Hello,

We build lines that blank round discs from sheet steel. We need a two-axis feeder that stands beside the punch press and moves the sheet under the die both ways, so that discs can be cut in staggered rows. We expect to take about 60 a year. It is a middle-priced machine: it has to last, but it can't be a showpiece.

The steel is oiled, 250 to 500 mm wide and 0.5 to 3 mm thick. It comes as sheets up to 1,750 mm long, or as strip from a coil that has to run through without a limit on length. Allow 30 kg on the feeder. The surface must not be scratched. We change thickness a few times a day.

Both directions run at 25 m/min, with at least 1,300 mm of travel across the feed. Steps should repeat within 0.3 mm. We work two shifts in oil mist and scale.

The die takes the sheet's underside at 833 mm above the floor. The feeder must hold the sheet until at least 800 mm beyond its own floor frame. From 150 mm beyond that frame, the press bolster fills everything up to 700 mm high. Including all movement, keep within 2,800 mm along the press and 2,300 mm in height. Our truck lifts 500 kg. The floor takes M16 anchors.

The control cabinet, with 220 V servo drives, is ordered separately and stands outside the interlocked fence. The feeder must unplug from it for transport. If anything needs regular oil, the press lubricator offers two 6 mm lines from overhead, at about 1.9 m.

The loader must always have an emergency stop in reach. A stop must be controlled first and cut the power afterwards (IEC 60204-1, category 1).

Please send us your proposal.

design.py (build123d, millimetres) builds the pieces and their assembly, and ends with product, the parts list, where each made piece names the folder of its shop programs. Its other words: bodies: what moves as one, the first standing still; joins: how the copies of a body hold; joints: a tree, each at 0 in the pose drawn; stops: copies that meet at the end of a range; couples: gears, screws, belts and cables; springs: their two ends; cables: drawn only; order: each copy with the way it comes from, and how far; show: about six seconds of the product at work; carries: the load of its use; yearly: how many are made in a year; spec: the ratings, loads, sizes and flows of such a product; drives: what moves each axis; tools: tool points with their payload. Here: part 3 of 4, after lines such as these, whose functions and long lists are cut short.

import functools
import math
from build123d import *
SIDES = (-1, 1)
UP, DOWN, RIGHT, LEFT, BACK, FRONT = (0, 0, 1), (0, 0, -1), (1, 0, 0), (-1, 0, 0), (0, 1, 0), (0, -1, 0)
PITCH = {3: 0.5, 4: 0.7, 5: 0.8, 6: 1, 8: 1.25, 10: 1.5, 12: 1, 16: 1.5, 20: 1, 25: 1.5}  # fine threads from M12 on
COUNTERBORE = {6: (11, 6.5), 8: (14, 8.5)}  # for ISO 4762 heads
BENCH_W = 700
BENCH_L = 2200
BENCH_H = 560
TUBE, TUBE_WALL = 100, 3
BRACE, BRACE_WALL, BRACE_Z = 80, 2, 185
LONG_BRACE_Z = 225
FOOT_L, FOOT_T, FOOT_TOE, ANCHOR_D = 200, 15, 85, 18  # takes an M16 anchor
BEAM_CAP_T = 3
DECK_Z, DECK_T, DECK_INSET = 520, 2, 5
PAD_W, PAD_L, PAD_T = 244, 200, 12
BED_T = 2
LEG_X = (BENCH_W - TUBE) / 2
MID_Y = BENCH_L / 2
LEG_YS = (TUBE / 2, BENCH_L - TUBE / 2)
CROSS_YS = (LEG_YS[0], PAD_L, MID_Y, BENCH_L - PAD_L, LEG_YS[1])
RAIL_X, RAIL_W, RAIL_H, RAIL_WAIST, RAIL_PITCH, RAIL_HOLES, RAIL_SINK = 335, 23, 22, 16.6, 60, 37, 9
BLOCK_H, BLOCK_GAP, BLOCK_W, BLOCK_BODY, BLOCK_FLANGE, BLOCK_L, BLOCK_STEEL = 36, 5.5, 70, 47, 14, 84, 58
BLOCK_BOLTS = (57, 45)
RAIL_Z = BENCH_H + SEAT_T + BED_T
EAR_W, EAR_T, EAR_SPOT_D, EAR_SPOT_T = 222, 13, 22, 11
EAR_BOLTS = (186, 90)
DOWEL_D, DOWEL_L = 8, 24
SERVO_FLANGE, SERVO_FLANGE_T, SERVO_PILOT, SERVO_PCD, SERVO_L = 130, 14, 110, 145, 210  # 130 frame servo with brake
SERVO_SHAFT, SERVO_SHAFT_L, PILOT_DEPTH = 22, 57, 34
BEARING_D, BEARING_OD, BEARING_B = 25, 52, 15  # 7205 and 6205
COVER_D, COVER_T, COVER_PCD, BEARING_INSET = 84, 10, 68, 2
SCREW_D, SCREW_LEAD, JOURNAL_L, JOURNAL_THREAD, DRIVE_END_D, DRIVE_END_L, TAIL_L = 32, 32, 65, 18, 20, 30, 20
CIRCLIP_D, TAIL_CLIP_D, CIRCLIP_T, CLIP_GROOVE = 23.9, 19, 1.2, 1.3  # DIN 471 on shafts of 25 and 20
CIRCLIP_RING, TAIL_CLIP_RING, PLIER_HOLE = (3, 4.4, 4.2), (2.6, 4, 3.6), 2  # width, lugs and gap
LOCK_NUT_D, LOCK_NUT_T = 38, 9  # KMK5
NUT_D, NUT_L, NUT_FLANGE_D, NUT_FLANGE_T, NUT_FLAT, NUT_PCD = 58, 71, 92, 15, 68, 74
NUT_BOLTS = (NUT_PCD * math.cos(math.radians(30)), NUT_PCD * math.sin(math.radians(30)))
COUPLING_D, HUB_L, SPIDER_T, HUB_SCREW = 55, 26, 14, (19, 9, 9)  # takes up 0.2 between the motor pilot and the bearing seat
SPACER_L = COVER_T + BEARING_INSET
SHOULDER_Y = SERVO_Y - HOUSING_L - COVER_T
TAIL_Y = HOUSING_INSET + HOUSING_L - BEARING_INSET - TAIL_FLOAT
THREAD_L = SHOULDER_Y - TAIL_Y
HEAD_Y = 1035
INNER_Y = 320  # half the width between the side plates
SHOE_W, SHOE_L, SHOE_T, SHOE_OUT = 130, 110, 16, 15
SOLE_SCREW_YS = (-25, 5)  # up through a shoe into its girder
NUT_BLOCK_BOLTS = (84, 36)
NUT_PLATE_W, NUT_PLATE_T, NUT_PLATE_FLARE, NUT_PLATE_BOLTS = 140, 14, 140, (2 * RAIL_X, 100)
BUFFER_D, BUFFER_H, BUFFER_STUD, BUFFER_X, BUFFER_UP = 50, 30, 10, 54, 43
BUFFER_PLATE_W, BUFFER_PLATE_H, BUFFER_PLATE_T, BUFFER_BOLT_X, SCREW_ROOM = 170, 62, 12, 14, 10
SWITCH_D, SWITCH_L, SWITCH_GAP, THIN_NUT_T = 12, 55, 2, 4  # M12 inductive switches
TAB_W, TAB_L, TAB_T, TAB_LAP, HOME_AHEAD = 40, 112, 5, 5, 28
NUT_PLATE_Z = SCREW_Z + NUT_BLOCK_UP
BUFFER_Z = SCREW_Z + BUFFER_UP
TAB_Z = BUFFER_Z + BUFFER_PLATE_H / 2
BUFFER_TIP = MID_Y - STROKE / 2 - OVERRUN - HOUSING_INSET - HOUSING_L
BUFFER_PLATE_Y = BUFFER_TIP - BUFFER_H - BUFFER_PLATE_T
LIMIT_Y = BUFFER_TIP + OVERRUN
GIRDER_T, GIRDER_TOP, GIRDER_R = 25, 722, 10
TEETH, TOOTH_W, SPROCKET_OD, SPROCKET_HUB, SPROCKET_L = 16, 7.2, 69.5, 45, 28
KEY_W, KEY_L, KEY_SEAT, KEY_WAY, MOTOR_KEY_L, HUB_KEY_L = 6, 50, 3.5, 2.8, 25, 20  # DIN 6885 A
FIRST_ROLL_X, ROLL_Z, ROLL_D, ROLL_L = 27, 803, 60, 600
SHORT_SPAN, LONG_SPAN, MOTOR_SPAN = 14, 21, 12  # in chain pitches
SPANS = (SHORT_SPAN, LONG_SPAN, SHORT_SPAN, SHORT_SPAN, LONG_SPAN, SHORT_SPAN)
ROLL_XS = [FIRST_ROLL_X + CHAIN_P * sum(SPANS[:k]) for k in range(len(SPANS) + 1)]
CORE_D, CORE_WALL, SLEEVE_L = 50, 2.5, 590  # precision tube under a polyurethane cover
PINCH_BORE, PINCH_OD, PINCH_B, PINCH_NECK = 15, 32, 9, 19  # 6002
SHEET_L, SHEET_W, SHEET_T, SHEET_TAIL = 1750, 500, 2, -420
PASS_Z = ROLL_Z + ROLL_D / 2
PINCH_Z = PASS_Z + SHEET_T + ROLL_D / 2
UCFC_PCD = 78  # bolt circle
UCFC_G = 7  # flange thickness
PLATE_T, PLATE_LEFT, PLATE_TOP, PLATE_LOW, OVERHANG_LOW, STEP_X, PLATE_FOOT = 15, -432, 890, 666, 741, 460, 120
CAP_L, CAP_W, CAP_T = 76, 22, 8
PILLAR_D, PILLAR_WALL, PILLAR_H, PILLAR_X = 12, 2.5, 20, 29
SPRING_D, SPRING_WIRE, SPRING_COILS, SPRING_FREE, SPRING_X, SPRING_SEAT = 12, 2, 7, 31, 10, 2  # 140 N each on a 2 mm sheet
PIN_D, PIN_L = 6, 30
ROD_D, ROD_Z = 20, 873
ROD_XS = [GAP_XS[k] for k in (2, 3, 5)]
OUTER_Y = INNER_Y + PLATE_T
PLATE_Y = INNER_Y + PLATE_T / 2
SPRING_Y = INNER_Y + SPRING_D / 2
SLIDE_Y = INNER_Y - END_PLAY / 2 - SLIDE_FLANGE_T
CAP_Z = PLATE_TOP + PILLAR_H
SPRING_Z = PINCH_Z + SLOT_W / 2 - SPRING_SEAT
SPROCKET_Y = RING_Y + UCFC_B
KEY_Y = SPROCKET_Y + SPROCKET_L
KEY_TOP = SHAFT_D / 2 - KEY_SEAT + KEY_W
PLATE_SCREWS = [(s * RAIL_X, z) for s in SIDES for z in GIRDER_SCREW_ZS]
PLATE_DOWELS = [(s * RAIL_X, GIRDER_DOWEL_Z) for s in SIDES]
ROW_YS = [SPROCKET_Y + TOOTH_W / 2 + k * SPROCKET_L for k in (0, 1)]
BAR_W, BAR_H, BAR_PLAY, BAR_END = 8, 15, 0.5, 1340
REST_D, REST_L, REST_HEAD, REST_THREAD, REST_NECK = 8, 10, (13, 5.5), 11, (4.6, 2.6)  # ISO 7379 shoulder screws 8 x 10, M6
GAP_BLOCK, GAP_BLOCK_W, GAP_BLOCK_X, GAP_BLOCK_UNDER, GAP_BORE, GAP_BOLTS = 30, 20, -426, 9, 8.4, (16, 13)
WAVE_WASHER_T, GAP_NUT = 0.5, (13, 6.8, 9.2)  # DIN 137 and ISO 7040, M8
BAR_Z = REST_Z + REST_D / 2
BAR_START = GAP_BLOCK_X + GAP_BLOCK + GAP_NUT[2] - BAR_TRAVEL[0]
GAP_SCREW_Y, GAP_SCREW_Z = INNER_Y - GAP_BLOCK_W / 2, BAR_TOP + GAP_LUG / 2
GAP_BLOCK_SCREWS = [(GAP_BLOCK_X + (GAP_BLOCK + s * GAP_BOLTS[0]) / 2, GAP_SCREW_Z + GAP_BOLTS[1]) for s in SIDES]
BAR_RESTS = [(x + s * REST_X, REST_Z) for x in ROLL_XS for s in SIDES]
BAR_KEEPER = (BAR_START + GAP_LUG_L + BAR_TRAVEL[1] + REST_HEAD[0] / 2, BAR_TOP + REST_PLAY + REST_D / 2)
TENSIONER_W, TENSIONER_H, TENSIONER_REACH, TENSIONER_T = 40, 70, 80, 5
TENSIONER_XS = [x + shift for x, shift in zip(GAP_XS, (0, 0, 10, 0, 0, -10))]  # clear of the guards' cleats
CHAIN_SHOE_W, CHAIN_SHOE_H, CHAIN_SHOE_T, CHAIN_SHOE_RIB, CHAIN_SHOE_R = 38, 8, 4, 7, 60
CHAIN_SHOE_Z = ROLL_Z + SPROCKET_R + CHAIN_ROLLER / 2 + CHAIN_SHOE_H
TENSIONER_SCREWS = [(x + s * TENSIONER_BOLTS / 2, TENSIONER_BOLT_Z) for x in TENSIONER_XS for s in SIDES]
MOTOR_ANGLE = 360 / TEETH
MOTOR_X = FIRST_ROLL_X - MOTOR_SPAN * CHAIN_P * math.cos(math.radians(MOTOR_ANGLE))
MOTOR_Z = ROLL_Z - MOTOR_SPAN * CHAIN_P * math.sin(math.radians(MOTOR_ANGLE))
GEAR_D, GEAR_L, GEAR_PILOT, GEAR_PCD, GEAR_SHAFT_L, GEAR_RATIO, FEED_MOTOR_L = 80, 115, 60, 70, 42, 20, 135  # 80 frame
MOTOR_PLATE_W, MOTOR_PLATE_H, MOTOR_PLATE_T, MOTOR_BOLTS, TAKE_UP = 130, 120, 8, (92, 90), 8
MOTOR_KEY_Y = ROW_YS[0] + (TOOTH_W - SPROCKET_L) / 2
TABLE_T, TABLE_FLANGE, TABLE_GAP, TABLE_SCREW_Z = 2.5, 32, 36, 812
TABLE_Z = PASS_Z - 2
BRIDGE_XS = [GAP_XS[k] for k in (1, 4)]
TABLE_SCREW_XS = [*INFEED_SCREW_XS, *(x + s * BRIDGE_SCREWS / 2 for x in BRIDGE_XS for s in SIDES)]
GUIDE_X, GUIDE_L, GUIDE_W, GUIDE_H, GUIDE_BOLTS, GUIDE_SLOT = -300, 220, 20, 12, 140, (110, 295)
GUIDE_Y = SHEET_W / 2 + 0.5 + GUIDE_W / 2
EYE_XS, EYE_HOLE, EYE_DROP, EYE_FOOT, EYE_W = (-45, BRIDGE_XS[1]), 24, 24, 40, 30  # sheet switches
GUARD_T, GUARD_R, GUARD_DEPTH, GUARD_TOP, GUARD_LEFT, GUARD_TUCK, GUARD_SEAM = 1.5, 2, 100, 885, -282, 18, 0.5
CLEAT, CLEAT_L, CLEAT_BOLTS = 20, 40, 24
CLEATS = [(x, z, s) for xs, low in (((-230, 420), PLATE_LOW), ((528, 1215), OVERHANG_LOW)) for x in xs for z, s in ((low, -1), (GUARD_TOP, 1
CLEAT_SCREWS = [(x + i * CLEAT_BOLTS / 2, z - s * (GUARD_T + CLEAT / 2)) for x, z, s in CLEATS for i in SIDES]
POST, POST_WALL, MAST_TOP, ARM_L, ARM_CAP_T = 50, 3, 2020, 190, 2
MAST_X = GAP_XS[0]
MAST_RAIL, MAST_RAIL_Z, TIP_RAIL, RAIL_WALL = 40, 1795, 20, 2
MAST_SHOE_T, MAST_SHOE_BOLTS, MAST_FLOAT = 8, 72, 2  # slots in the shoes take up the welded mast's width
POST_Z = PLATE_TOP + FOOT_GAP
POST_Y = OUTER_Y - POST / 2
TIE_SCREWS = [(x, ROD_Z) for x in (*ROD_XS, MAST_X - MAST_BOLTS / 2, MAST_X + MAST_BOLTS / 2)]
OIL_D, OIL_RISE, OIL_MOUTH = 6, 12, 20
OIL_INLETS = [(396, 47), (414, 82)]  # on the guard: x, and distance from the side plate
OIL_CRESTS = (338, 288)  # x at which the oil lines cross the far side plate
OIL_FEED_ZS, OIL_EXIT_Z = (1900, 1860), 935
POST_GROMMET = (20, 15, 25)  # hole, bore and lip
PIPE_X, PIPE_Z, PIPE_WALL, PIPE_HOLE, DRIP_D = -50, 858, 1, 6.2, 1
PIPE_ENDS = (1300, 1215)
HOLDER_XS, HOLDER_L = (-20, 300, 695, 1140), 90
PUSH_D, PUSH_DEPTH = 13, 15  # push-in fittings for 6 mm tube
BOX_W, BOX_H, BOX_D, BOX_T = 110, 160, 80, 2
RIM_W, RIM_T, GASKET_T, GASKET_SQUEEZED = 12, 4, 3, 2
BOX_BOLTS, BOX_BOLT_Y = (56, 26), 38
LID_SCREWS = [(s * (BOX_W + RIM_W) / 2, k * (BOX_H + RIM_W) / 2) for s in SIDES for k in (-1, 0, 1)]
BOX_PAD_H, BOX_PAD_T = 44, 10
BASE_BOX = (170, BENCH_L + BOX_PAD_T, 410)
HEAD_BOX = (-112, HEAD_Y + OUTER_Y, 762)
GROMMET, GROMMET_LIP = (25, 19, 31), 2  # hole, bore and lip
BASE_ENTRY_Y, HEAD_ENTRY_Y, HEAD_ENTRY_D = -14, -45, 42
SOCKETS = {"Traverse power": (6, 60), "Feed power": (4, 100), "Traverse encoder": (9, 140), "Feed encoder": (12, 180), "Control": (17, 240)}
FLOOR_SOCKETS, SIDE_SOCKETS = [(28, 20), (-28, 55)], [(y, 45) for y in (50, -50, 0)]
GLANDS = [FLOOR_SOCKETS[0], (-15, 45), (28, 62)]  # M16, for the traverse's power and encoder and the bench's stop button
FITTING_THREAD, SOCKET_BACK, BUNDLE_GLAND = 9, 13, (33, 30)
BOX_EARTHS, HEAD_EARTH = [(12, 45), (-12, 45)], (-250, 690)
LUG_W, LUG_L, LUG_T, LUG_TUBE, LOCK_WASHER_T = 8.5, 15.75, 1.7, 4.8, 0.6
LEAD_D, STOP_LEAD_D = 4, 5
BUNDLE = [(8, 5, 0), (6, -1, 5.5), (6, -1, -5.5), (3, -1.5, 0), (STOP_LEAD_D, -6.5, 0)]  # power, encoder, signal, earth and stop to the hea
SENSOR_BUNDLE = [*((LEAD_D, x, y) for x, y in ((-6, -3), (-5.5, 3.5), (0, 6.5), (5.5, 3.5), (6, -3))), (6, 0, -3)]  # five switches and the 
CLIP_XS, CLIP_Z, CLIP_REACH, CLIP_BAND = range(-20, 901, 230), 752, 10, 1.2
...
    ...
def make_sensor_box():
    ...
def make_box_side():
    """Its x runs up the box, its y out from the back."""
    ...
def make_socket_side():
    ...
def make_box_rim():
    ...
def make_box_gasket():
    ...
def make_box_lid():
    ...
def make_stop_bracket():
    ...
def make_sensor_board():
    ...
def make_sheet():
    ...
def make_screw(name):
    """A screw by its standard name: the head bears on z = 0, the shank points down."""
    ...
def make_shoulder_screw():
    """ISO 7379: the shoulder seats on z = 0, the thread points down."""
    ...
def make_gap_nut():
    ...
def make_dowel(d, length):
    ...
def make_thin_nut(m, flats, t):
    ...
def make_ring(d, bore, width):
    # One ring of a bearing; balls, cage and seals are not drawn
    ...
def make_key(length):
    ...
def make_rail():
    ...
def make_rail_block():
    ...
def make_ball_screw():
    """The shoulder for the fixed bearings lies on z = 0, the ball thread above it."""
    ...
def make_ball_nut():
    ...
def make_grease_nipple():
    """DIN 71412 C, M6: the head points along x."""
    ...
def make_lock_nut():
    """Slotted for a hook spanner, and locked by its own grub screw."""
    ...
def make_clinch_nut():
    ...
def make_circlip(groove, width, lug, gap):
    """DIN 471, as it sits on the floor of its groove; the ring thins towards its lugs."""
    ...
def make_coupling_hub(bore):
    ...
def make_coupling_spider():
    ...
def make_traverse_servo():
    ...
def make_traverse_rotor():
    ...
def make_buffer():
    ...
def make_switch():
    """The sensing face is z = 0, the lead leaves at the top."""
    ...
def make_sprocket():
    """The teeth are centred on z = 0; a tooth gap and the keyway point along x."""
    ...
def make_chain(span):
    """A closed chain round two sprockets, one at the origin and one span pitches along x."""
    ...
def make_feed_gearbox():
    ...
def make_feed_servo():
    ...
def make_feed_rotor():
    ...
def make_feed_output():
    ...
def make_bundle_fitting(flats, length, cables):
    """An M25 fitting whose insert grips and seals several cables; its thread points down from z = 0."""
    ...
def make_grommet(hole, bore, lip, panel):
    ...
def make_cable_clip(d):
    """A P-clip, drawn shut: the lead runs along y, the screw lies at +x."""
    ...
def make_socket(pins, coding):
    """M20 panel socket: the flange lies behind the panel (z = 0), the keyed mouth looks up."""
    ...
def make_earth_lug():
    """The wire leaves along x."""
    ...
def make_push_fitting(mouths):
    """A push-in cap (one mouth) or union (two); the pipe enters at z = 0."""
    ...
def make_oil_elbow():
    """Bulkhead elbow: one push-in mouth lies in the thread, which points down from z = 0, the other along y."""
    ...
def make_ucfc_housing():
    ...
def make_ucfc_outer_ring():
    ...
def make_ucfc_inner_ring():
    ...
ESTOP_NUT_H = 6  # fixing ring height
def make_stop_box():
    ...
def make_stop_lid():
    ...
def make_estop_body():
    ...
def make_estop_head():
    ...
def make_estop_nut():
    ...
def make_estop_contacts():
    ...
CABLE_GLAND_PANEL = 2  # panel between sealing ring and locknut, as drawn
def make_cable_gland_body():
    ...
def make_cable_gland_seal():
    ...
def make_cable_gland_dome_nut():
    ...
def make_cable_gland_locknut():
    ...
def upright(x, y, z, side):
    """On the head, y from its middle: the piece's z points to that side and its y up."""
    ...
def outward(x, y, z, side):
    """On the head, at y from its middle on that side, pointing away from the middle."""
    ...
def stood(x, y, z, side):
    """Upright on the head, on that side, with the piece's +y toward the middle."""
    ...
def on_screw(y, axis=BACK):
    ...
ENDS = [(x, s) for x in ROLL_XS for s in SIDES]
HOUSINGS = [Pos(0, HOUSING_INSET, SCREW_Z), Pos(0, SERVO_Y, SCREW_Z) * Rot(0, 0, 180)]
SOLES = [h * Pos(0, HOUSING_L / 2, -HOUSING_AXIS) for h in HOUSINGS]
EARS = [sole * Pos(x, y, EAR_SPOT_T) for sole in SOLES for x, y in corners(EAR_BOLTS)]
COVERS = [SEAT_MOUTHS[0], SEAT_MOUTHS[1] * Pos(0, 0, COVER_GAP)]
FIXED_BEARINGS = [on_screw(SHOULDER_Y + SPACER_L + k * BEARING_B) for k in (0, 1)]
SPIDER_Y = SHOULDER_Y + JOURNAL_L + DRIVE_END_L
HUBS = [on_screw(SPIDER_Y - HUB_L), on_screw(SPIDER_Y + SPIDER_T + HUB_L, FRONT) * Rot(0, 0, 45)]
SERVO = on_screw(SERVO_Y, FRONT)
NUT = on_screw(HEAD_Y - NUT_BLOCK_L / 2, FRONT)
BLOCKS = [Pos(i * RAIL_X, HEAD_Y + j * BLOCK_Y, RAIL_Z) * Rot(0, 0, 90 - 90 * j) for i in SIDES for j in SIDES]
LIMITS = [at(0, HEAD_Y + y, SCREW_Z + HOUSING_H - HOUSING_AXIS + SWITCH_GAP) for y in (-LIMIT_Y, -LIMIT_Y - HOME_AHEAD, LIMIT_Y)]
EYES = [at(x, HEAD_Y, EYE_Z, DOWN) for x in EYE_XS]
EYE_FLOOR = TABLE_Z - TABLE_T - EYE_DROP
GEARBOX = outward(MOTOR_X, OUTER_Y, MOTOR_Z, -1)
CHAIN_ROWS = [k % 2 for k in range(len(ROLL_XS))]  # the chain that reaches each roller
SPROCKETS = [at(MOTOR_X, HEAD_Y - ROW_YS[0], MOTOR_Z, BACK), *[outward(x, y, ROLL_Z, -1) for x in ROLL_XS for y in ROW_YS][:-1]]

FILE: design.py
CHAIN_SHOES = [at(x, HEAD_Y - ROW_YS[row], CHAIN_SHOE_Z, DOWN) for x, row in zip(TENSIONER_XS, CHAIN_ROWS[1:])]
GAP_BLOCKS = [at(GAP_BLOCK_X, HEAD_Y + s * GAP_SCREW_Y, GAP_SCREW_Z, RIGHT) for s in SIDES]
MAST_FEET = [stood(MAST_X, POST_Y - PLATE_T / 2, POST_Z - MAST_SHOE_T, s) for s in SIDES]
MAST_SEATS = [place * Pos(s * MAST_SHOE_BOLTS / 2, 0, MAST_SHOE_T) for place in MAST_FEET for s in SIDES]
GUARD_Y = HEAD_Y - OUTER_Y
FAR_Y = HEAD_Y + OUTER_Y
BOXES = [at(*BASE_BOX, BACK, LEFT), at(*HEAD_BOX, BACK, LEFT)]
RIMS = [box * Pos(0, 0, BOX_D) for box in BOXES]
LIDS = [rim * Pos(0, 0, RIM_T + GASKET_SQUEEZED) for rim in RIMS]
BOX_SIDES = [box * at(x, 0, 0, RIGHT, BACK) for box in BOXES for x in (BOX_W / 2 - BOX_T, -BOX_W / 2)]
SOCKET_PLACES = [*(BOXES[0] * at(x, BOX_T - BOX_H / 2, z, FRONT) for x, z in FLOOR_SOCKETS), *(BOX_SIDES[0] * Pos(y, z) for y, z in SIDE_SOCKETS)]
STOPS = [at(*point, LEFT, FRONT) for point in (BENCH_STOP, HEAD_STOP)]
STOP_FACES = [place * Pos(0, 0, STOP_BOX_H) for place in STOPS]
GLAND_PLACES = [*(BOXES[0] * at(x, BOX_H / 2, z, BACK) for x, z in GLANDS), *(place * at(0, -STOP_BOX / 2, STOP_ENTRY, FRONT) for place in STOPS),
                at(PLATE_GLAND[0], FAR_Y, PLATE_GLAND[1], BACK)]
GLAND_WALLS = len(GLANDS) * [BOX_T] + len(STOPS) * [STOP_WALL]
STOP_CLIPS = [*(at(x, BENCH_L, BEAM_CLIP_Z - CLIP_REACH, BACK, UP) for x in BEAM_CLIP_XS), at(BENCH_STOP[0], *POST_CLIP, LEFT, UP)]
EARTHS = [*(BOXES[0] * at(x, y, BOX_T, UP, FRONT) for x, y in BOX_EARTHS), at(HEAD_EARTH[0], HEAD_Y + INNER_Y, HEAD_EARTH[1], FRONT)]
BUNDLE_EXITS = [box * at(0, y, 0, DOWN, LEFT) for box, y in zip(BOXES, (BASE_ENTRY_Y, HEAD_ENTRY_Y))]
CLIPS = [at(x, HEAD_Y + INNER_Y, CLIP_Z, FRONT, UP) for x in CLIP_XS]
PIPES = [at(PIPE_X, HEAD_Y - y, PIPE_Z, RIGHT) for y in ROW_YS]
STANDOFFS = [BOXES[1] * Pos(x, y) for x, y in corners(BOARD_BOLTS, 0, BOARD_Y)]
ELBOWS = [Pos(x, GUARD_Y - y, GUARD_TOP) * Rot(0, 0, math.degrees(math.atan2(x - crest, 2 * OUTER_Y + y))) for (x, y), crest in zip(OIL_INLETS, OIL_CRESTS)]
ELBOWS += [at(MAST_X, FAR_Y, z, BACK, UP) for z in OIL_FEED_ZS]

if __name__ == "__main__":
    foot_plate, leg, long_beam, beam_cap, cross_beam = make_foot_plate(), make_leg(), make_long_beam(), make_beam_cap(), make_cross_beam()
    cross_brace, long_brace, housing_pad, rail_seat = make_cross_brace(), make_long_brace(), make_housing_pad(), make_rail_seat()
    rail, rail_block, screw_housing, bearing_cover, bearing_spacer = make_rail(), make_rail_block(), make_screw_housing(), make_bearing_cover(), make_bearing_spacer()
    big_outer, big_inner = make_ring(BEARING_OD, 33.1, BEARING_B), make_ring(33, BEARING_D, BEARING_B)
    small_outer, small_inner = make_ring(PINCH_OD, 20.5, PINCH_B), make_ring(20.4, PINCH_BORE, PINCH_B)
    shoe, girder, housing_bed, rail_bed = make_saddle_shoe(), make_saddle_girder(), make_housing_bed(), make_rail_bed()
    gap_bar, gap_lug, gap_block, gap_nut, shoulder_screw = make_gap_bar(), make_gap_lug(), make_gap_block(), make_gap_nut(), make_shoulder_screw()

    tensioner, chain_shoe, mast_shoe, wave_washer = make_tensioner(), make_chain_shoe(), make_mast_shoe(), round_tube(16, 8.4, WAVE_WASHER_T)
    box_side, box_rim, box_gasket, box_lid, bundle_nut = make_box_side(), make_box_rim(), make_box_gasket(), make_box_lid(), make_thin_nut(25, 32, 6)
    stop_box, stop_lid, stop_body, stop_head = make_stop_box(), make_stop_lid(), make_estop_body(), make_estop_head()
    stop_ring, stop_contacts = make_estop_nut(), make_estop_contacts()
    buffer_plate, buffer, switch_tab, switch, switch_bracket = make_buffer_plate(), make_buffer(), make_switch_tab(), make_switch(), make_switch_bracket()
    tie_rod, roller_tube, drive_journal, tail_journal = make_tie_rod(), make_roller_tube(), make_drive_journal(), make_tail_journal()
    flange_unit, unit_outer, unit_inner, sprocket, key = make_ucfc_housing(), make_ucfc_outer_ring(), make_ucfc_inner_ring(), make_sprocket(), make_key(KEY_L)
    chains = {span: make_chain(span) for span in (MOTOR_SPAN, SHORT_SPAN, LONG_SPAN)}
    pinch_core, pinch_sleeve, pinch_journal, slide_block = make_pinch_core(), make_pinch_sleeve(), make_pinch_journal(), make_slide_block()
    cap_plate, pillar, spring, pin, dowel = make_cap_plate(), make_pillar(), make_pinch_spring(), make_dowel(PIN_D, PIN_L), make_dowel(DOWEL_D, DOWEL_L)
    bridge, edge_guide, cleat, mast_arm, arm_cap, mast_foot = make_bridge_table(), make_edge_guide(), make_cleat(), make_mast_arm(), make_arm_cap(), make_mast_foot()
    washer_6, washer_8, washer_10 = round_tube(12, 6.4, 1.6), round_tube(16, 8.4, 1.6), round_tube(20, 10.5, 2)
    thin_nut, socket_nut = make_thin_nut(12, 17, THIN_NUT_T), make_thin_nut(20, 23, 3)
    gland, gland_seal, gland_dome, gland_nut = make_cable_gland_body(), make_cable_gland_seal(), make_cable_gland_dome_nut(), make_cable_gland_locknut()
    fitting, elbow = make_bundle_fitting(36, FITTING_L, BUNDLE), make_oil_elbow()
    pipe_holder, pipe_cap, pipe_union, hub_key = make_pipe_holder(), make_push_fitting(1), make_push_fitting(2), make_key(HUB_KEY_L)
    table_nut, cable_clip, stop_clip = make_clinch_nut(), make_cable_clip(LEAD_D), make_cable_clip(STOP_LEAD_D)
    earth_lug, lock_washer = make_earth_lug(), round_tube(10, 5.3, LOCK_WASHER_T)
    roller_clip, standoff = make_circlip(TAIL_CLIP_D, *TAIL_CLIP_RING), round_tube(STANDOFF_D, 3, STANDOFF_H)

    assembly = Compound(children=[
        *[Pos(s * LEG_X, MID_Y + e * MID_Y) * Rot(0, 0, 90 + 90 * e) * foot_plate for e in SIDES for s in SIDES],  # Foot plate
        *[Pos(s * BENCH_W / 2, MID_Y) * Rot(0, 0, s * 90) * foot_plate for s in SIDES],  # Foot plate
        *[Pos(s * LEG_X, y, FOOT_T) * leg for y in (*LEG_YS, MID_Y) for s in SIDES],  # Leg
        *[at(s * LEG_X, MID_Y - s * (MID_Y - BEAM_CAP_T), BENCH_H - TUBE / 2, across(s), (-s, 0, 0)) * long_beam for s in SIDES],  # Long beam
        *[at(s * LEG_X, y, BENCH_H - TUBE / 2, BACK) * beam_cap for y in (0, BENCH_L - BEAM_CAP_T) for s in SIDES],  # Beam cap
        *[at(TUBE - BENCH_W / 2, y, DECK_Z - TUBE / 2, RIGHT) * cross_beam for y in CROSS_YS[:-1]],  # Cross beam
        at(TUBE - BENCH_W / 2, CROSS_YS[-1], DECK_Z - TUBE / 2, RIGHT) * make_end_beam(),  # End beam-1
        at(BENCH_STOP[0], 0, 0, RIGHT, BACK) * make_stop_post(),  # Stop post-1
        BOXES[0] * Pos(0, 0, -BOX_PAD_T) * make_box_pad(),  # Box pad-1
        *[at(TUBE - BENCH_W / 2, y, BRACE_Z, RIGHT) * cross_brace for y in LEG_YS],  # Cross brace
        *[at(s * LEG_X, y, LONG_BRACE_Z, BACK) * long_brace for y in (TUBE, MID_Y + TUBE / 2) for s in SIDES],  # Long brace
        Pos(0, MID_Y, DECK_Z) * make_deck(),  # Deck-1
        *[sole * Pos(0, 0, -BED_T - PAD_T) * housing_pad for sole in SOLES],  # Housing pad
        *[sole * housing_bed for sole in SOLES],  # Housing bed
        *[Pos(s * RAIL_X, MID_Y, BENCH_H) * Rot(0, 0, s * 90) * rail_seat for s in SIDES],  # Rail seat
        *[Pos(s * RAIL_X, MID_Y, RAIL_Z) * Rot(0, 0, s * 90) * rail_bed for s in SIDES],  # Rail bed
        Pos(CARRIER_X, ANCHOR_Y, DECK_Z + DECK_T) * make_carrier_anchor(),  # Carrier anchor-1
        *[Pos(s * RAIL_X, MID_Y, RAIL_Z) * rail for s in SIDES],  # Rail
        *[Pos(s * RAIL_X, MID_Y + (k - RAIL_HOLES // 2) * RAIL_PITCH, RAIL_Z + RAIL_H - RAIL_SINK) * make_screw("ISO4762 M6x30") for s in SIDES for k in range(RAIL_HOLES)],  # Rail screw
        *[place * rail_block for place in BLOCKS],  # Rail block

        *[place * screw_housing for place in HOUSINGS],  # Screw housing
        *[place * washer_10 for place in EARS],  # Housing washer
        *[place * Pos(0, 0, 2) * make_screw("ISO4017 M10x25") for place in EARS],  # Housing bolt
        *[sole * Pos(s * EAR_BOLTS[0] / 2, 0, EAR_T - DOWEL_L) * dowel for sole in SOLES for s in SIDES],  # Housing dowel
        *[place * bearing_cover for place in COVERS],  # Bearing cover
        *[place * Pos(x, y, COVER_T - COUNTERBORE[6][1]) * make_screw("ISO4762 M6x16") for place in COVERS for x, y in on_circle(COVER_PCD)],  # Cover screw
        on_screw(SHOULDER_Y, FRONT) * make_ball_screw(),  # Ball screw-1
        *[place * big_outer for place in FIXED_BEARINGS],  # Fixed bearing outer
        *[place * big_inner for place in FIXED_BEARINGS],  # Fixed bearing inner
        *[on_screw(SHOULDER_Y + y) * bearing_spacer for y in (0, SPACER_L + 2 * BEARING_B)],  # Bearing spacer
        on_screw(SHOULDER_Y + 2 * (SPACER_L + BEARING_B)) * make_lock_nut(),  # Lock nut-1
        on_screw(TAIL_Y, FRONT) * big_outer,  # Floating bearing outer-1
        on_screw(TAIL_Y, FRONT) * big_inner,  # Floating bearing inner-1
        on_screw(TAIL_Y - BEARING_B, FRONT) * make_circlip(CIRCLIP_D, *CIRCLIP_RING),  # Circlip-1
        *[place * at(KEY_SEAT - d / 2, 0, HUB_L / 2, LEFT) * hub_key for place, d in zip(HUBS, (DRIVE_END_D, SERVO_SHAFT))],  # Hub key
        HUBS[0] * make_coupling_hub(DRIVE_END_D),  # Screw hub-1
        on_screw(SPIDER_Y) * make_coupling_spider(),  # Coupling spider-1
        HUBS[1] * make_coupling_hub(SERVO_SHAFT),  # Motor hub-1
        *[place * at(*HUB_SCREW, BACK) * make_screw("ISO4762 M6x20") for place in HUBS],  # Hub screw
        SERVO * make_traverse_servo(),  # Traverse servo-1
        SERVO * Rot(0, 0, 225) * make_traverse_rotor(),  # Traverse rotor-1
        *[SERVO * at(x, y, -SERVO_FLANGE_T, DOWN) * make_screw("ISO4762 M8x25") for x, y in on_circle(SERVO_PCD)],  # Servo screw
        NUT * make_ball_nut(),  # Ball nut-1
        NUT * at(0, -NUT_FLAT / 2, NUT_FLANGE_T / 2, FRONT, UP) * make_grease_nipple(),  # Grease nipple-1
        NUT * make_nut_block(),  # Nut block-1
        *[NUT * Pos(x, y, NUT_FLANGE_T) * make_screw("ISO4762 M8x30") for x, y in corners(NUT_BOLTS)],  # Nut screw
        *[Pos(x, y, NUT_PLATE_Z + NUT_PLATE_T) * make_screw("ISO4762 M8x30") for x, y in corners(NUT_BLOCK_BOLTS, 0, HEAD_Y)],  # Nut screw

        *[place * Pos(0, 0, BLOCK_H) * shoe for place in BLOCKS],  # Saddle shoe
        *[place * Pos(x, y, BLOCK_H + SHOE_T - COUNTERBORE[8][1]) * make_screw("ISO4762 M8x20") for place in BLOCKS for x, y in corners(BLOCK_BOLTS)],  # Shoe screw
        *[at(s * RAIL_X - GIRDER_T / 2, HEAD_Y, 0, RIGHT, BACK) * girder for s in SIDES],  # Saddle girder
        *[place * at(0, y, BLOCK_H + COUNTERBORE[8][1], DOWN) * make_screw("ISO4762 M8x25") for place in BLOCKS for y in SOLE_SCREW_YS],  # Sole screw
        Pos(0, HEAD_Y, NUT_PLATE_Z) * make_nut_plate(),  # Nut plate-1
        *[Pos(s * RAIL_X, HEAD_Y, NUT_PLATE_Z - DOWEL_L / 2) * dowel for s in SIDES],  # Saddle dowel
        *[Pos(x, y, NUT_PLATE_Z + NUT_PLATE_T) * make_screw("ISO4762 M8x30") for x, y in corners(NUT_PLATE_BOLTS, 0, HEAD_Y)],  # Saddle screw
        *[upright(0, s * BUFFER_PLATE_Y, BUFFER_Z, s) * buffer_plate for s in SIDES],  # Buffer plate
        *[outward(i * BUFFER_BOLT_X, BUFFER_TIP - BUFFER_H, NUT_PLATE_Z + NUT_PLATE_T / 2, s) * make_screw("ISO4762 M8x25") for s in SIDES for i in SIDES],  # Buffer screw
        *[outward(i * BUFFER_X, BUFFER_TIP - BUFFER_H, BUFFER_Z, s) * buffer for s in SIDES for i in SIDES],  # Buffer
        *[stood(0, LIMIT_Y, TAB_Z, s) * Rot(0, 0, 180) * switch_tab for s in SIDES],  # Switch tab
        *[place * switch for place in LIMITS + EYES],  # Proximity switch
        *[Pos(0, place.position.Y, z) * thin_nut for place in LIMITS for z in (TAB_Z + TAB_T, TAB_Z - THIN_NUT_T)],  # Thin nut
        *[Pos(x, HEAD_Y, z) * thin_nut for x in EYE_XS for z in (EYE_FLOOR, EYE_FLOOR - TABLE_T - THIN_NUT_T)],  # Thin nut

        at(0, HEAD_Y - INNER_Y, 0, FRONT) * make_near_side_plate(),  # Near side plate-1
        at(0, FAR_Y, 0, FRONT) * make_far_side_plate(),  # Far side plate-1
        *[outward(x, OUTER_Y, z, s) * make_screw("ISO4762 M10x35") for s in SIDES for x, z in PLATE_SCREWS],  # Plate screw
        *[outward(x, INNER_Y - DOWEL_L / 2, z, s) * dowel for x, z in PLATE_DOWELS for s in SIDES],  # Plate dowel
        *[at(x, HEAD_Y - INNER_Y, ROD_Z, BACK) * tie_rod for x in ROD_XS],  # Tie rod
        *[outward(x, OUTER_Y, z, s) * make_screw("ISO4762 M10x35") for s in SIDES for x, z in TIE_SCREWS],  # Tie screw
        *[at(x, HEAD_Y - ROLL_L / 2, ROLL_Z, BACK) * roller_tube for x in ROLL_XS],  # Roller tube
        *[at(x, HEAD_Y - SLEEVE_L / 2, ROLL_Z, BACK) * pinch_sleeve for x in ROLL_XS],  # Roller sleeve
        *[outward(x, ROLL_L / 2, ROLL_Z, -1) * drive_journal for x in ROLL_XS],  # Drive journal
        *[outward(x, ROLL_L / 2, ROLL_Z, 1) * tail_journal for x in ROLL_XS],  # Tail journal
        *[outward(x, OUTER_Y, ROLL_Z, s) * flange_unit for x, s in ENDS],  # Flange unit
        *[outward(x, OUTER_Y, ROLL_Z, s) * unit_outer for x, s in ENDS],  # Unit bearing outer
        *[outward(x, OUTER_Y, ROLL_Z, s) * unit_inner for x, s in ENDS],  # Unit bearing inner
        *[outward(x, SPROCKET_Y, ROLL_Z, 1) * roller_clip for x in ROLL_XS],  # Roller circlip
        *[outward(x + u, OUTER_Y + UCFC_G, ROLL_Z + v, s) * make_screw("ISO4762 M10x20") for s in SIDES for x in ROLL_XS for u, v in on_circle(UCFC_PCD)],  # Unit bolt
        *[at(x + KEY_TOP - KEY_W, HEAD_Y - KEY_Y, ROLL_Z, RIGHT, BACK) * key for x in ROLL_XS],  # Roller key
        *[place * sprocket for place in SPROCKETS],  # Sprocket
        *[place * at(KEY_TOP + 10, 0, SPROCKET_L / 2, RIGHT) * make_screw("ISO4026 M6x10") for place in SPROCKETS],  # Sprocket screw
        outward(MOTOR_X, ROW_YS[0], MOTOR_Z, -1) * Rot(0, 0, MOTOR_ANGLE) * chains[MOTOR_SPAN],  # Motor chain-1
        *[outward(x, ROW_YS[row], ROLL_Z, -1) * chains[span] for x, row, span in zip(ROLL_XS, CHAIN_ROWS[1:], SPANS) if span == SHORT_SPAN],  # Short chain
        *[outward(x, ROW_YS[row], ROLL_Z, -1) * chains[span] for x, row, span in zip(ROLL_XS, CHAIN_ROWS[1:], SPANS) if span == LONG_SPAN],  # Long chain
        *[outward(x, OUTER_Y, CHAIN_SHOE_Z + TENSIONER_T, -1) * tensioner for x in TENSIONER_XS],  # Tensioner
        *[outward(x, OUTER_Y + TENSIONER_T, z, -1) * washer_6 for x, z in TENSIONER_SCREWS],  # Tensioner washer
        *[outward(x, OUTER_Y + TENSIONER_T + 1.6, z, -1) * make_screw("ISO4017 M6x16") for x, z in TENSIONER_SCREWS],  # Tensioner bolt
        *[place * chain_shoe for place in CHAIN_SHOES],  # Chain shoe
        *[place * Pos(0, s * SPROCKET_L / 2, CHAIN_SHOE_T) * make_screw("ISO7380 M4x8") for place in CHAIN_SHOES for s in SIDES],  # Chain shoe screw
        GEARBOX * at(0, 0, MOTOR_PLATE_T, DOWN) * make_motor_plate(),  # Motor plate-1
        *[GEARBOX * Pos(x, y, MOTOR_PLATE_T) * washer_8 for x, y in corners(MOTOR_BOLTS)],  # Motor plate washer
        *[GEARBOX * Pos(x, y, MOTOR_PLATE_T + 1.6) * make_screw("ISO4762 M8x20") for x, y in corners(MOTOR_BOLTS)],  # Motor plate screw
        *[GEARBOX * Pos(x, y, MOTOR_PLATE_T) * make_screw("ISO4762 M6x16") for x, y in on_circle(GEAR_PCD)],  # Gearbox screw
        GEARBOX * make_feed_gearbox(),  # Feed gearbox-1
        GEARBOX * make_feed_servo(),  # Feed servo-1
        GEARBOX * make_feed_rotor(),  # Feed rotor-1
        GEARBOX * make_feed_output(),  # Feed output-1
        at(MOTOR_X + KEY_TOP - KEY_W, HEAD_Y - MOTOR_KEY_Y, MOTOR_Z, RIGHT, BACK) * make_key(MOTOR_KEY_L),  # Motor key-1

        *[at(x, HEAD_Y - ROLL_L / 2, PINCH_Z, BACK) * pinch_core for x in ROLL_XS],  # Pinch core
        *[at(x, HEAD_Y - SLEEVE_L / 2, PINCH_Z, BACK) * pinch_sleeve for x in ROLL_XS],  # Pinch sleeve
        *[outward(x, ROLL_L / 2, PINCH_Z, s) * pinch_journal for x, s in ENDS],  # Pinch journal
        *[outward(x, SLIDE_Y, PINCH_Z, s) * small_inner for x, s in ENDS],  # Pinch bearing inner
        *[outward(x, SLIDE_Y, PINCH_Z, s) * small_outer for x, s in ENDS],  # Pinch bearing outer
        *[upright(x, s * SLIDE_Y, PINCH_Z, -s) * slide_block for x, s in ENDS],  # Slide block
        *[stood(x + i * SPRING_X, SPRING_Y, SPRING_Z, s) * spring for x, s in ENDS for i in SIDES],  # Pinch spring
        *[stood(x + i * SPRING_X, SPRING_Y, CAP_Z + CAP_T - PIN_L, s) * pin for x, s in ENDS for i in SIDES],  # Guide pin
        *[stood(x + i * PILLAR_X, PLATE_Y, PLATE_TOP, s) * pillar for x, s in ENDS for i in SIDES],  # Pillar
        *[stood(x, PLATE_Y, CAP_Z, s) * cap_plate for x, s in ENDS],  # Cap plate
        *[stood(x + i * PILLAR_X, PLATE_Y, CAP_Z + CAP_T, s) * make_screw("ISO10642 M6x40") for x, s in ENDS for i in SIDES],  # Cap screw
        *[outward(x, -INNER_Y, z, -s) * shoulder_screw for s in SIDES for x, z in BAR_RESTS],  # Bar rest
        *[outward(BAR_KEEPER[0], -INNER_Y, BAR_KEEPER[1], -s) * shoulder_screw for s in SIDES],  # Bar keeper
        *[Pos(0, HEAD_Y + s * (INNER_Y - BAR_PLAY - BAR_W / 2), BAR_Z) * gap_bar for s in SIDES],  # Gap bar
        *[place * Pos(0, 0, BAR_START - GAP_BLOCK_X) * gap_lug for place in GAP_BLOCKS],  # Gap lug
        *[place * gap_block for place in GAP_BLOCKS],  # Gap block
        *[outward(x, GAP_BLOCK_W - INNER_Y, z, -s) * make_screw("ISO4762 M6x30") for s in SIDES for x, z in GAP_BLOCK_SCREWS],  # Gap block screw
        *[place * at(0, 0, 0, DOWN) * wave_washer for place in GAP_BLOCKS],  # Wave washer
        *[place * at(0, 0, -WAVE_WASHER_T, DOWN) * make_screw("ISO4017 M8x100") for place in GAP_BLOCKS],  # Gap screw
        *[place * Pos(0, 0, GAP_BLOCK) * gap_nut for place in GAP_BLOCKS],  # Gap nut

        Pos(0, HEAD_Y, TABLE_Z) * make_infeed_table(),  # Infeed table-1
        *[Pos(x, HEAD_Y, TABLE_Z) * bridge for x in BRIDGE_XS],  # Bridge table
        *[Pos(x, HEAD_Y, TABLE_Z - TABLE_T) * switch_bracket for x in EYE_XS],  # Switch bracket
        *[at(x, HEAD_Y + INNER_Y - TABLE_T, TABLE_SCREW_Z, FRONT) * table_nut for x in TABLE_SCREW_XS],  # Table nut
        *[at(x, FAR_Y, TABLE_SCREW_Z, BACK) * make_screw("ISO7380 M5x20") for x in TABLE_SCREW_XS],  # Table screw
        *[at(x, HEAD_Y - INNER_Y, TABLE_SCREW_Z, BACK) * shoulder_screw for x in TABLE_SCREW_XS],  # Table rest
        *[stood(GUIDE_X, GUIDE_Y, TABLE_Z, s) * edge_guide for s in SIDES],  # Edge guide
        *[at(x, y, TABLE_Z - TABLE_T, DOWN) * washer_6 for x, y in corners((GUIDE_BOLTS, 2 * GUIDE_Y), GUIDE_X, HEAD_Y)],  # Guide washer
        *[at(x, y, TABLE_Z - TABLE_T - 1.6, DOWN) * make_screw("ISO4762 M6x16") for x, y in corners((GUIDE_BOLTS, 2 * GUIDE_Y), GUIDE_X, HEAD_Y)],  # Guide screw

        *[outward(x, OUTER_Y + CLEAT / 2, z - s * (GUARD_T + CLEAT / 2), -1) * cleat for x, z, s in CLEATS],  # Cleat
        *[outward(x, OUTER_Y + CLEAT, z, -1) * make_screw("ISO4762 M6x30") for x, z in CLEAT_SCREWS],  # Cleat screw
        *[outward(x, OUTER_Y, PIPE_Z, -1) * pipe_holder for x in HOLDER_XS],  # Pipe holder
        *[at(x, HEAD_Y - INNER_Y, PIPE_Z, BACK) * make_screw("ISO4762 M6x25") for x in HOLDER_XS],  # Holder screw
        PIPES[0] * make_inner_drip_pipe(),  # Inner drip pipe-1
        PIPES[1] * make_outer_drip_pipe(),  # Outer drip pipe-1
        *[Pos(x, HEAD_Y - y, PIPE_Z + OIL_D / 2 + 6) * make_screw("ISO4026 M4x6") for x in HOLDER_XS for y in ROW_YS],  # Pipe screw
        *[place * at(0, 0, PUSH_DEPTH, DOWN) * pipe_union for place in PIPES],  # Pipe union
        *[place * Pos(0, 0, x - PIPE_X - PUSH_DEPTH) * pipe_cap for place, x in zip(PIPES, PIPE_ENDS)],  # Pipe cap
        Pos(0, GUARD_Y) * make_deep_guard(),  # Deep guard-1
        at(GUARD_LEFT, GUARD_Y, 0, RIGHT, BACK) * make_guard_end(),  # Guard end-1
        at(STEP_X - GUARD_T, GUARD_Y, 0, RIGHT, BACK) * make_guard_step(),  # Guard step-1
        Pos(0, GUARD_Y) * make_shallow_guard(),  # Shallow guard-1
        at(0, GUARD_Y, 0, UP, FRONT) * make_guard_nose(),  # Guard nose-1
        *[Pos(0, GUARD_Y) * place * make_screw("ISO7380 M6x10") for place in guard_screws(CLEATS)],  # Guard screw

        Pos(MAST_X, HEAD_Y - POST_Y, POST_Z) * make_near_post(),  # Near post-1
        Pos(MAST_X, HEAD_Y + POST_Y, POST_Z) * make_far_post(),  # Far post-1
        *[place * mast_foot for place in MAST_FEET],  # Mast foot
        *[place * mast_shoe for place in MAST_FEET],  # Mast shoe
        *[place * washer_8 for place in MAST_SEATS],  # Mast washer
        *[place * Pos(0, 0, 1.6) * make_screw("ISO4762 M8x25") for place in MAST_SEATS],  # Mast screw
        *[at(MAST_X - POST / 2, HEAD_Y + s * POST_Y, MAST_TOP - POST / 2, RIGHT) * mast_arm for s in SIDES],  # Mast arm
        *[at(MAST_X - POST / 2 + ARM_L, HEAD_Y + s * POST_Y, MAST_TOP - POST / 2, LEFT) * arm_cap for s in SIDES],  # Arm cap
        at(MAST_X, HEAD_Y - POST_Y + POST / 2, MAST_RAIL_Z, BACK) * make_mast_rail(),  # Mast rail-1
        at(MAST_X + ARM_L - ARM_CAP_T - (POST + TIP_RAIL) / 2, HEAD_Y - POST_Y + POST / 2, MAST_TOP - POST + TIP_RAIL / 2 + POST_WALL, BACK) * make_tip_rail(),  # Tip rail-1
        *[place * elbow for place in ELBOWS],  # Oil elbow
        *[place * at(0, 0, -GUARD_T, DOWN) * thin_nut for place in ELBOWS[:2]],  # Thin nut
        at(MAST_X, FAR_Y, OIL_EXIT_Z, FRONT) * make_grommet(*POST_GROMMET, POST_WALL),  # Post grommet-1

        BOXES[0] * make_connector_box(),  # Connector box-1
        BOXES[1] * make_sensor_box(),  # Sensor box-1
        BOX_SIDES[0] * make_socket_side(),  # Socket side-1
        *[place * box_side for place in BOX_SIDES[1:]],  # Box side

        *[place * box_rim for place in RIMS],  # Box rim
        *[place * Pos(0, 0, RIM_T) * box_gasket for place in RIMS],  # Box gasket
        *[place * box_lid for place in LIDS],  # Box lid
        *[box * Pos(x, y, BOX_T) * make_screw("ISO7380 M5x10") for box in BOXES for x, y in corners(BOX_BOLTS, 0, BOX_BOLT_Y)],  # Box screw
        *[place * Pos(x, y, BOX_T) * make_screw("ISO7380 M4x10") for place in LIDS for x, y in LID_SCREWS],  # Lid screw
        Pos(CARRIER_X, DECK_HOLE_Y, DECK_Z) * make_grommet(*GROMMET, DECK_T),  # Grommet-1
        BUNDLE_EXITS[0] * make_bundle_fitting(*BUNDLE_GLAND, BUNDLE),  # Bundle gland-1
        BUNDLE_EXITS[1] * make_bundle_fitting(*BUNDLE_GLAND, SENSOR_BUNDLE),  # Sensor gland-1
        *[place * at(0, 0, -BOX_T, DOWN) * bundle_nut for place in BUNDLE_EXITS],  # Bundle nut
        *[place * cable_clip for place in CLIPS],  # Cable clip
        *[place * stop_clip for place in STOP_CLIPS],  # Stop clip
        *[place * Pos(CLIP_REACH, 0, 2 * CLIP_BAND) * make_screw("ISO7380 M4x8") for place in CLIPS + STOP_CLIPS],  # Clip screw
        SOCKET_PLACES[0] * make_socket(*SOCKETS["Traverse power"]),  # Traverse power socket-1
        SOCKET_PLACES[1] * make_socket(*SOCKETS["Feed power"]),  # Feed power socket-1
        SOCKET_PLACES[2] * make_socket(*SOCKETS["Traverse encoder"]),  # Traverse encoder socket-1
        SOCKET_PLACES[3] * make_socket(*SOCKETS["Feed encoder"]),  # Feed encoder socket-1
        SOCKET_PLACES[4] * make_socket(*SOCKETS["Control"]),  # Control socket-1
        *[place * Pos(0, 0, BOX_T) * socket_nut for place in SOCKET_PLACES],  # Socket nut
        *[place * gland for place in GLAND_PLACES],  # Cable gland
        *[place * gland_seal for place in GLAND_PLACES],  # Gland seal
        *[place * gland_dome for place in GLAND_PLACES],  # Gland dome
        *[place * Pos(0, 0, CABLE_GLAND_PANEL - wall) * gland_nut for place, wall in zip(GLAND_PLACES, GLAND_WALLS)],  # Gland nut
        *[place * earth_lug for place in EARTHS],  # Earth lug
        *[place * Pos(0, 0, LUG_T) * lock_washer for place in EARTHS],  # Earth washer
        *[place * Pos(0, 0, LUG_T + LOCK_WASHER_T) * make_screw("ISO7380 M5x12") for place in EARTHS],  # Earth screw
        at(HEAD_STOP[0], FAR_Y, HEAD_STOP[2], BACK, DOWN) * make_stop_bracket(),  # Stop bracket-1
        *[at(x, FAR_Y + STOP_BRACKET_T, z, BACK) * make_screw("ISO4762 M6x16") for x, z in STOP_BRACKET_SCREWS],  # Stop bracket screw
        *[place * stop_box for place in STOPS],  # Stop box
        *[place * Pos(x, y, STOP_WALL) * make_screw("ISO7380 M4x8") for place in STOPS for x, y in corners(STOP_BOLTS)],  # Stop box screw
        *[place * stop_lid for place in STOP_FACES],  # Stop lid
        *[place * stop_body for place in STOP_FACES],  # Stop button body
        *[place * stop_head for place in STOP_FACES],  # Stop button head
        *[place * stop_ring for place in STOP_FACES],  # Stop button ring
        *[place * stop_contacts for place in STOP_FACES],  # Stop contacts
        *[place * standoff for place in STANDOFFS],  # Standoff
        BOXES[1] * Pos(0, BOARD_Y, STANDOFF_H) * make_sensor_board(),  # Sensor board-1
        *[place * Pos(0, 0, STANDOFF_H + BOARD_T) * make_screw("ISO4762 M3x6") for place in STANDOFFS],  # Board screw
        *[at(CARRIER_X, y, z, BACK) * fitting for y, z in ((ANCHOR_Y, CARRIER_Z), (FAR_Y, CARRIER_Z + 2 * CARRIER_R))],  # Carrier fitting
        Pos(SHEET_TAIL + SHEET_L / 2, HEAD_Y, PASS_Z) * make_sheet(),  # Sheet-1
    ])


# ---- The product

def each(name, last, first=1, step=1):
    return [f"{name}-{k}" for k in range(first, last + 1, step)]


def of_station(name, k, count=1):
    """The copies of a piece that belong to roller station k."""
    return each(name, k * count, (k - 1) * count + 1)


def made(finish, *names, material="mild steel S235"):
    return {name: {"folder": name.lower().replace(" ", "_"), "material": material, "finish": finish} for name in names}


def bought(what, material, finish, grams, *threads):
    return {"bought": what, "material": material, "finish": finish, "grams": grams, "threads": list(threads)}


def thread(male, d, start, end, pitch=None):
    return {"male": male, "d": d, "pitch": pitch or PITCH[d], "from": list(start), "to": list(end)}


def axial(male, d, z0, z1, pitch=None):
    return thread(male, d, (0, 0, z0), (0, 0, z1), pitch)


GREY, BLACK, RED = "#9aa7a0 paint", "black paint", "#d2331c paint"
GUIDEWAY = "profile rail 25 with two flanged carriages, 2200 long, 26.5 kN"
BALL_SCREW = f"ball screw and nut 32 x 32, with wipers at both ends of the nut, thread {THREAD_L} long, 23.7 kN"
TRAVERSE_MOTOR = "AC servo motor, 130 frame, 220 V 1500 W, 10 N m, 1500 rpm, with encoder, thermal protector and spring-applied brake 24 V, 12 N m"
FEED_MOTOR = "AC servo motor, 80 frame, 220 V 750 W, 2.4 N m, 3000 rpm, with encoder, thermal protector and planetary gearbox 20:1"
COUPLING = "jaw coupling 55 x 66 with keyed clamp hubs, bores 20 and 22, 60 N m"
FLANGE_UNIT = "piloted round flanged bearing unit UCFC204, shaft 20, spigot 62, bolt circle 78"
ANGULAR = "angular contact ball bearing 7205 B 2RS, 25 x 52 x 15"
GLAND = "cable gland M16 x 1.5, cable 4.5 to 10 mm, nylon, IP68"
STOP_BUTTON = "emergency stop station 68 x 68, 40 mm head, twist release, 2 NC, IP65"
STANDARD = {
    "Rail screw": "ISO4762 M6x30", "Housing washer": "ISO7089 M10", "Housing bolt": "ISO4017 M10x25", "Housing dowel": "ISO2338 8x24",
    "Cover screw": "ISO4762 M6x16", "Hub screw": "ISO4762 M6x20", "Servo screw": "ISO4762 M8x25", "Nut screw": "ISO4762 M8x30",
    "Shoe screw": "ISO4762 M8x20", "Sole screw": "ISO4762 M8x25", "Saddle screw": "ISO4762 M8x30", "Saddle dowel": "ISO2338 8x24",
    "Buffer screw": "ISO4762 M8x25", "Plate screw": "ISO4762 M10x35", "Tie screw": "ISO4762 M10x35", "Plate dowel": "ISO2338 8x24",
    "Unit bolt": "ISO4762 M10x20", "Sprocket screw": "ISO4026 M6x10", "Motor plate washer": "ISO7089 M8", "Motor plate screw": "ISO4762 M8x20",
    "Tensioner washer": "ISO7089 M6", "Tensioner bolt": "ISO4017 M6x16", "Chain shoe screw": "ISO7380 M4x8",
    "Gap screw": "ISO4017 M8x100", "Gap nut": "ISO7040 M8", "Wave washer": "DIN137 M8", "Gap block screw": "ISO4762 M6x30",
    "Gearbox screw": "ISO4762 M6x16", "Guide pin": "ISO2338 6x30", "Cap screw": "ISO10642 M6x40", "Table screw": "ISO7380 M5x20",
    "Guide washer": "ISO7089 M6", "Guide screw": "ISO4762 M6x16", "Cleat screw": "ISO4762 M6x30", "Guard screw": "ISO7380 M6x10",
    "Mast washer": "ISO7089 M8", "Mast screw": "ISO4762 M8x25", "Stop bracket screw": "ISO4762 M6x16", "Stop box screw": "ISO7380 M4x8",
    "Box screw": "ISO7380 M5x10", "Lid screw": "ISO7380 M4x10", "Earth screw": "ISO7380 M5x12", "Standoff": "STANDOFF M3x10", "Board screw": "ISO4762 M3x6",
    "Table nut": "CLINCH M5", "Holder screw": "ISO4762 M6x25", "Pipe screw": "ISO4026 M4x6", "Clip screw": "ISO7380 M4x8",
    "Floating bearing outer": "BEARING 6205", "Floating bearing inner": "BEARING 6205", "Pinch bearing outer": "BEARING 6002", "Pinch bearing inner": "BEARING 6002"}

pieces = {
    **made(GREY, "Foot plate", "Leg", "Long beam", "Beam cap", "Cross beam", "End beam", "Box pad", "Cross brace", "Long brace", "Deck", "Housing pad", "Rail seat",
           "Carrier anchor", "Stop post", "Connector box", "Sensor box", "Socket side", "Box side", "Box rim", "Box lid"),
    **made(BLACK, "Saddle shoe", "Saddle girder", "Nut plate", "Buffer plate", "Switch tab", "Near side plate", "Far side plate",
           "Near post", "Far post", "Mast foot", "Mast shoe", "Mast arm", "Arm cap", "Mast rail", "Tip rail", "Stop bracket"),
    **made(BLACK, "Screw housing", material="cast iron"),
    **made(RED, "Deep guard", "Guard end", "Guard step", "Shallow guard", "Guard nose", material="steel DC01"),
    **made("blackened steel", "Bearing cover", "Bearing spacer", "Nut block", "Slide block", "Cap plate", "Pillar", "Motor plate", "Edge guide", "Cleat", "Pipe holder",
           "Gap block", "Tensioner"),
    **made("white plastic", "Infeed table", "Bridge table"),  # zinc plated, then covered with 0.5 mm self-adhesive UHMW polyethylene film, down over the lips
    **made("zinc steel", "Tie rod", "Pinch core", "Pinch journal", "Switch bracket", "Inner drip pipe", "Outer drip pipe",
           "Roller tube", "Drive journal", "Tail journal"),
    **made("grey steel", "Gap bar", "Gap lug"),
    **made("#7fa86a plastic", "Roller sleeve", "Pinch sleeve", material="TPU"),
    **made("white plastic", "Chain shoe", material="acetal (POM)"),
    **made("black rubber", "Box gasket", material="foam"),
    **made("blackened steel", "Pinch spring", material="spring steel"),
    **made("green", "Sensor board", material="FR4"),
    **{name: {"bought": what} for name, what in STANDARD.items()},
    **{name: bought("steel-filled epoxy resin for machine beds, poured in place", "steel-filled epoxy resin", "dark grey plastic", grams)
       for name, grams in (("Rail bed", 380), ("Housing bed", 145))},
    **{name: bought("shoulder screw 8 x 10, M6, ISO 7379, 12.9", "alloy steel 12.9", "blackened steel", 11.1, axial(True, 6, -REST_NECK[1], -REST_THREAD))
       for name in ("Bar rest", "Bar keeper", "Table rest")},
    "Rail": bought(GUIDEWAY, "bearing steel", "ground steel", 7060),
    "Rail block": bought(GUIDEWAY, "bearing steel", "ground steel", 590, *[thread(False, 8, (x, y, BLOCK_H), (x, y, BLOCK_H - BLOCK_FLANGE)) for x, y in corners(BLOCK_BOLTS)]),
    "Ball screw": bought(BALL_SCREW, "bearing steel", "bright steel", 11200, axial(True, 25, -JOURNAL_L, JOURNAL_THREAD - JOURNAL_L)),
    "Ball nut": bought(BALL_SCREW, "bearing steel", "grey steel", 1214, thread(False, 6, (0, -NUT_FLAT / 2, NUT_FLANGE_T / 2), (0, 8 - NUT_FLAT / 2, NUT_FLANGE_T / 2))),
    "Grease nipple": bought("grease nipple M6, DIN 71412 C, 90 degrees", "steel", "zinc steel", 8, axial(True, 6, 0, -5.5)),
    "Fixed bearing outer": bought(ANGULAR, "bearing steel", "bright steel", 90),
    "Fixed bearing inner": bought(ANGULAR, "bearing steel", "bright steel", 42),
    "Lock nut": bought("slotted bearing lock nut KMK5 with locking screw, M25 x 1.5", "steel", "blackened steel", 35, axial(False, 25, 0, LOCK_NUT_T)),
    "Circlip": {**bought("shaft circlip DIN 471 25 x 1.2, groove 23.9 x 1.3", "spring steel", "blackened steel", 2), "flexible": True},
    "Roller circlip": {**bought("shaft circlip DIN 471 20 x 1.2, groove 19 x 1.3", "spring steel", "blackened steel", 1.4), "flexible": True},
    **{name: bought(COUPLING, "aluminium", "aluminium", 150, thread(False, 6, (HUB_SCREW[0], -1, HUB_SCREW[2]), (HUB_SCREW[0], -16, HUB_SCREW[2]))) for name in ("Screw hub", "Motor hub")},
    "Coupling spider": bought(COUPLING, "TPU", "red plastic", 20),
    "Traverse servo": bought(TRAVERSE_MOTOR, "aluminium", BLACK, 9400),
    "Traverse rotor": bought(TRAVERSE_MOTOR, "steel", "bright steel", 2600),
    "Buffer": bought("rubber buffer 50 x 30, stud M10 x 10, 380 N/mm", "rubber CR", "black rubber", 115, axial(True, 10, 0, -BUFFER_STUD)),
    "Proximity switch": bought("inductive proximity switch M12, PNP, 24 V, range 4 mm", "brass", "nickel", 25, axial(True, 12, 0, SWITCH_L - 7)),
    "Thin nut": bought("panel nut M12 x 1", "brass", "nickel", 4, axial(False, 12, 0, THIN_NUT_T)),
    "Flange unit": bought(FLANGE_UNIT, "cast iron", "dark green paint", 520),
    "Unit bearing outer": bought(FLANGE_UNIT, "bearing steel 100Cr6 with rubber seals", "bright steel", 88),
    "Unit bearing inner": bought(FLANGE_UNIT, "bearing steel 100Cr6", "bright steel", 72),
    "Roller key": bought("parallel key DIN 6885 A 6 x 6 x 50", "steel C45", "steel", 14),
    "Hub key": bought("parallel key DIN 6885 A 6 x 6 x 20", "steel C45", "steel", 5),
    "Motor key": bought("parallel key DIN 6885 A 6 x 6 x 25", "steel C45", "steel", 7),
    "Sprocket": bought("sprocket 08B-1, 16 teeth, hardened, bore 20, keyway 6", "steel C45", "steel", 360, thread(False, 6, (SPROCKET_HUB / 2, 0, SPROCKET_L / 2), (KEY_TOP, 0, SPROCKET_L / 2))),
    **{f"{name} chain": bought(f"roller chain 08B-1, simplex, {2 * span + TEETH} pitches", "steel", "grey steel", 9 * (2 * span + TEETH))
       for name, span in (("Motor", MOTOR_SPAN), ("Short", SHORT_SPAN), ("Long", LONG_SPAN))},
    "Feed gearbox": bought(FEED_MOTOR, "steel", "aluminium", 2200, *[thread(False, 6, (x, y, 0), (x, y, -12)) for x, y in on_circle(GEAR_PCD)]),
    "Feed servo": bought(FEED_MOTOR, "aluminium", BLACK, 2200),
    "Feed rotor": bought(FEED_MOTOR, "steel", "bright steel", 800),
    "Feed output": bought(FEED_MOTOR, "steel", "bright steel", 250),
    "Oil elbow": bought("push-in bulkhead elbow M12 x 1 for 6 mm tube", "brass", "nickel", 25, axial(True, 12, 0, -FITTING_THREAD)),
    "Pipe union": bought("push-in union for 6 mm tube", "brass", "nickel", 15),
    "Pipe cap": bought("push-in cap for 6 mm tube", "brass", "nickel", 8),
    "Cable clip": bought("nylon P-clip 4 mm, 10 wide, M4, black", "PA6", "black plastic", 0.55),
    "Stop clip": bought("nylon P-clip 5 mm, 10 wide, M4, black", "PA6", "black plastic", 0.6),
    **{name: bought(f"cable gland M25 x 1.5 with {len(cables)}-hole insert, IP68", "PA6", "light grey", 20, axial(True, 25, 0, -FITTING_THREAD))
       for name, cables in (("Bundle gland", BUNDLE), ("Sensor gland", SENSOR_BUNDLE))},
    "Bundle nut": bought("gland lock nut M25 x 1.5", "PA6", "light grey", 3, axial(False, 25, 0, 6)),
    "Post grommet": {**bought("rubber grommet for a 20 mm hole, 20 x 15, 3 mm panel", "rubber", "black rubber", 3), "flexible": True},
    "Grommet": {**bought("rubber grommet for a 25 mm hole, 25 x 19, 2 mm panel", "rubber", "black rubber", 3), "flexible": True},
    **{f"{name} socket": bought(f"shielded panel socket M20, {pins} pins, keys {coding} degrees apart, {'500 V, 25 A' if 'power' in name else '60 V, 5 A'}, IP67",
                                "zinc", "nickel", 18, axial(True, 20, 0, 13)) for name, (pins, coding) in SOCKETS.items()},
    "Earth lug": bought("bare ring terminal 4 mm2, M5", "copper", "tin", 1.5),
    "Earth washer": bought("toothed lock washer DIN 6798 A 5.3", "spring steel", "zinc steel", 0.25),
    "Socket nut": bought("panel nut M20 x 1", "brass", "nickel", 3, axial(False, 20, 0, 3)),
    "Cable gland": bought(GLAND, "pa6", "light grey", 3.3, axial(True, 16, 1, -7)),
    "Gland seal": bought(GLAND, "rubber", "black", 1),
    "Gland dome": bought(GLAND, "pa6", "light grey", 2.1),
    "Gland nut": bought(GLAND, "pa6", "light grey", 1.3, axial(False, 16, -2, -7)),
    "Carrier fitting": bought("conduit fitting M25 x 1.5 for 28 mm tube, with five-hole strain relief", "PA6", "black plastic", 22, axial(True, 25, 0, -FITTING_THREAD)),
    "Stop box": bought(STOP_BUTTON, "abs", "grey plastic", 43),
    "Stop lid": bought(STOP_BUTTON, "abs", "yellow plastic", 40),
    "Stop button body": bought(STOP_BUTTON, "pa6", "black plastic", 14, axial(True, 22, -13, -0.5, STOP_PITCH)),
    "Stop button head": bought(STOP_BUTTON, "pa6", "red plastic", 14),
    "Stop button ring": bought(STOP_BUTTON, "pa6", "grey plastic", 4, axial(False, 22, -STOP_WALL - ESTOP_NUT_H, -STOP_WALL, STOP_PITCH)),
    "Stop contacts": bought(STOP_BUTTON, "pa6", "grey plastic", 28),
    "Sheet": {**bought("steel sheet 1750 x 500 x 2", "steel DC01", "steel", 13740), "prop": True},
}

bodies = {
    "bench": ["Deck-1"],
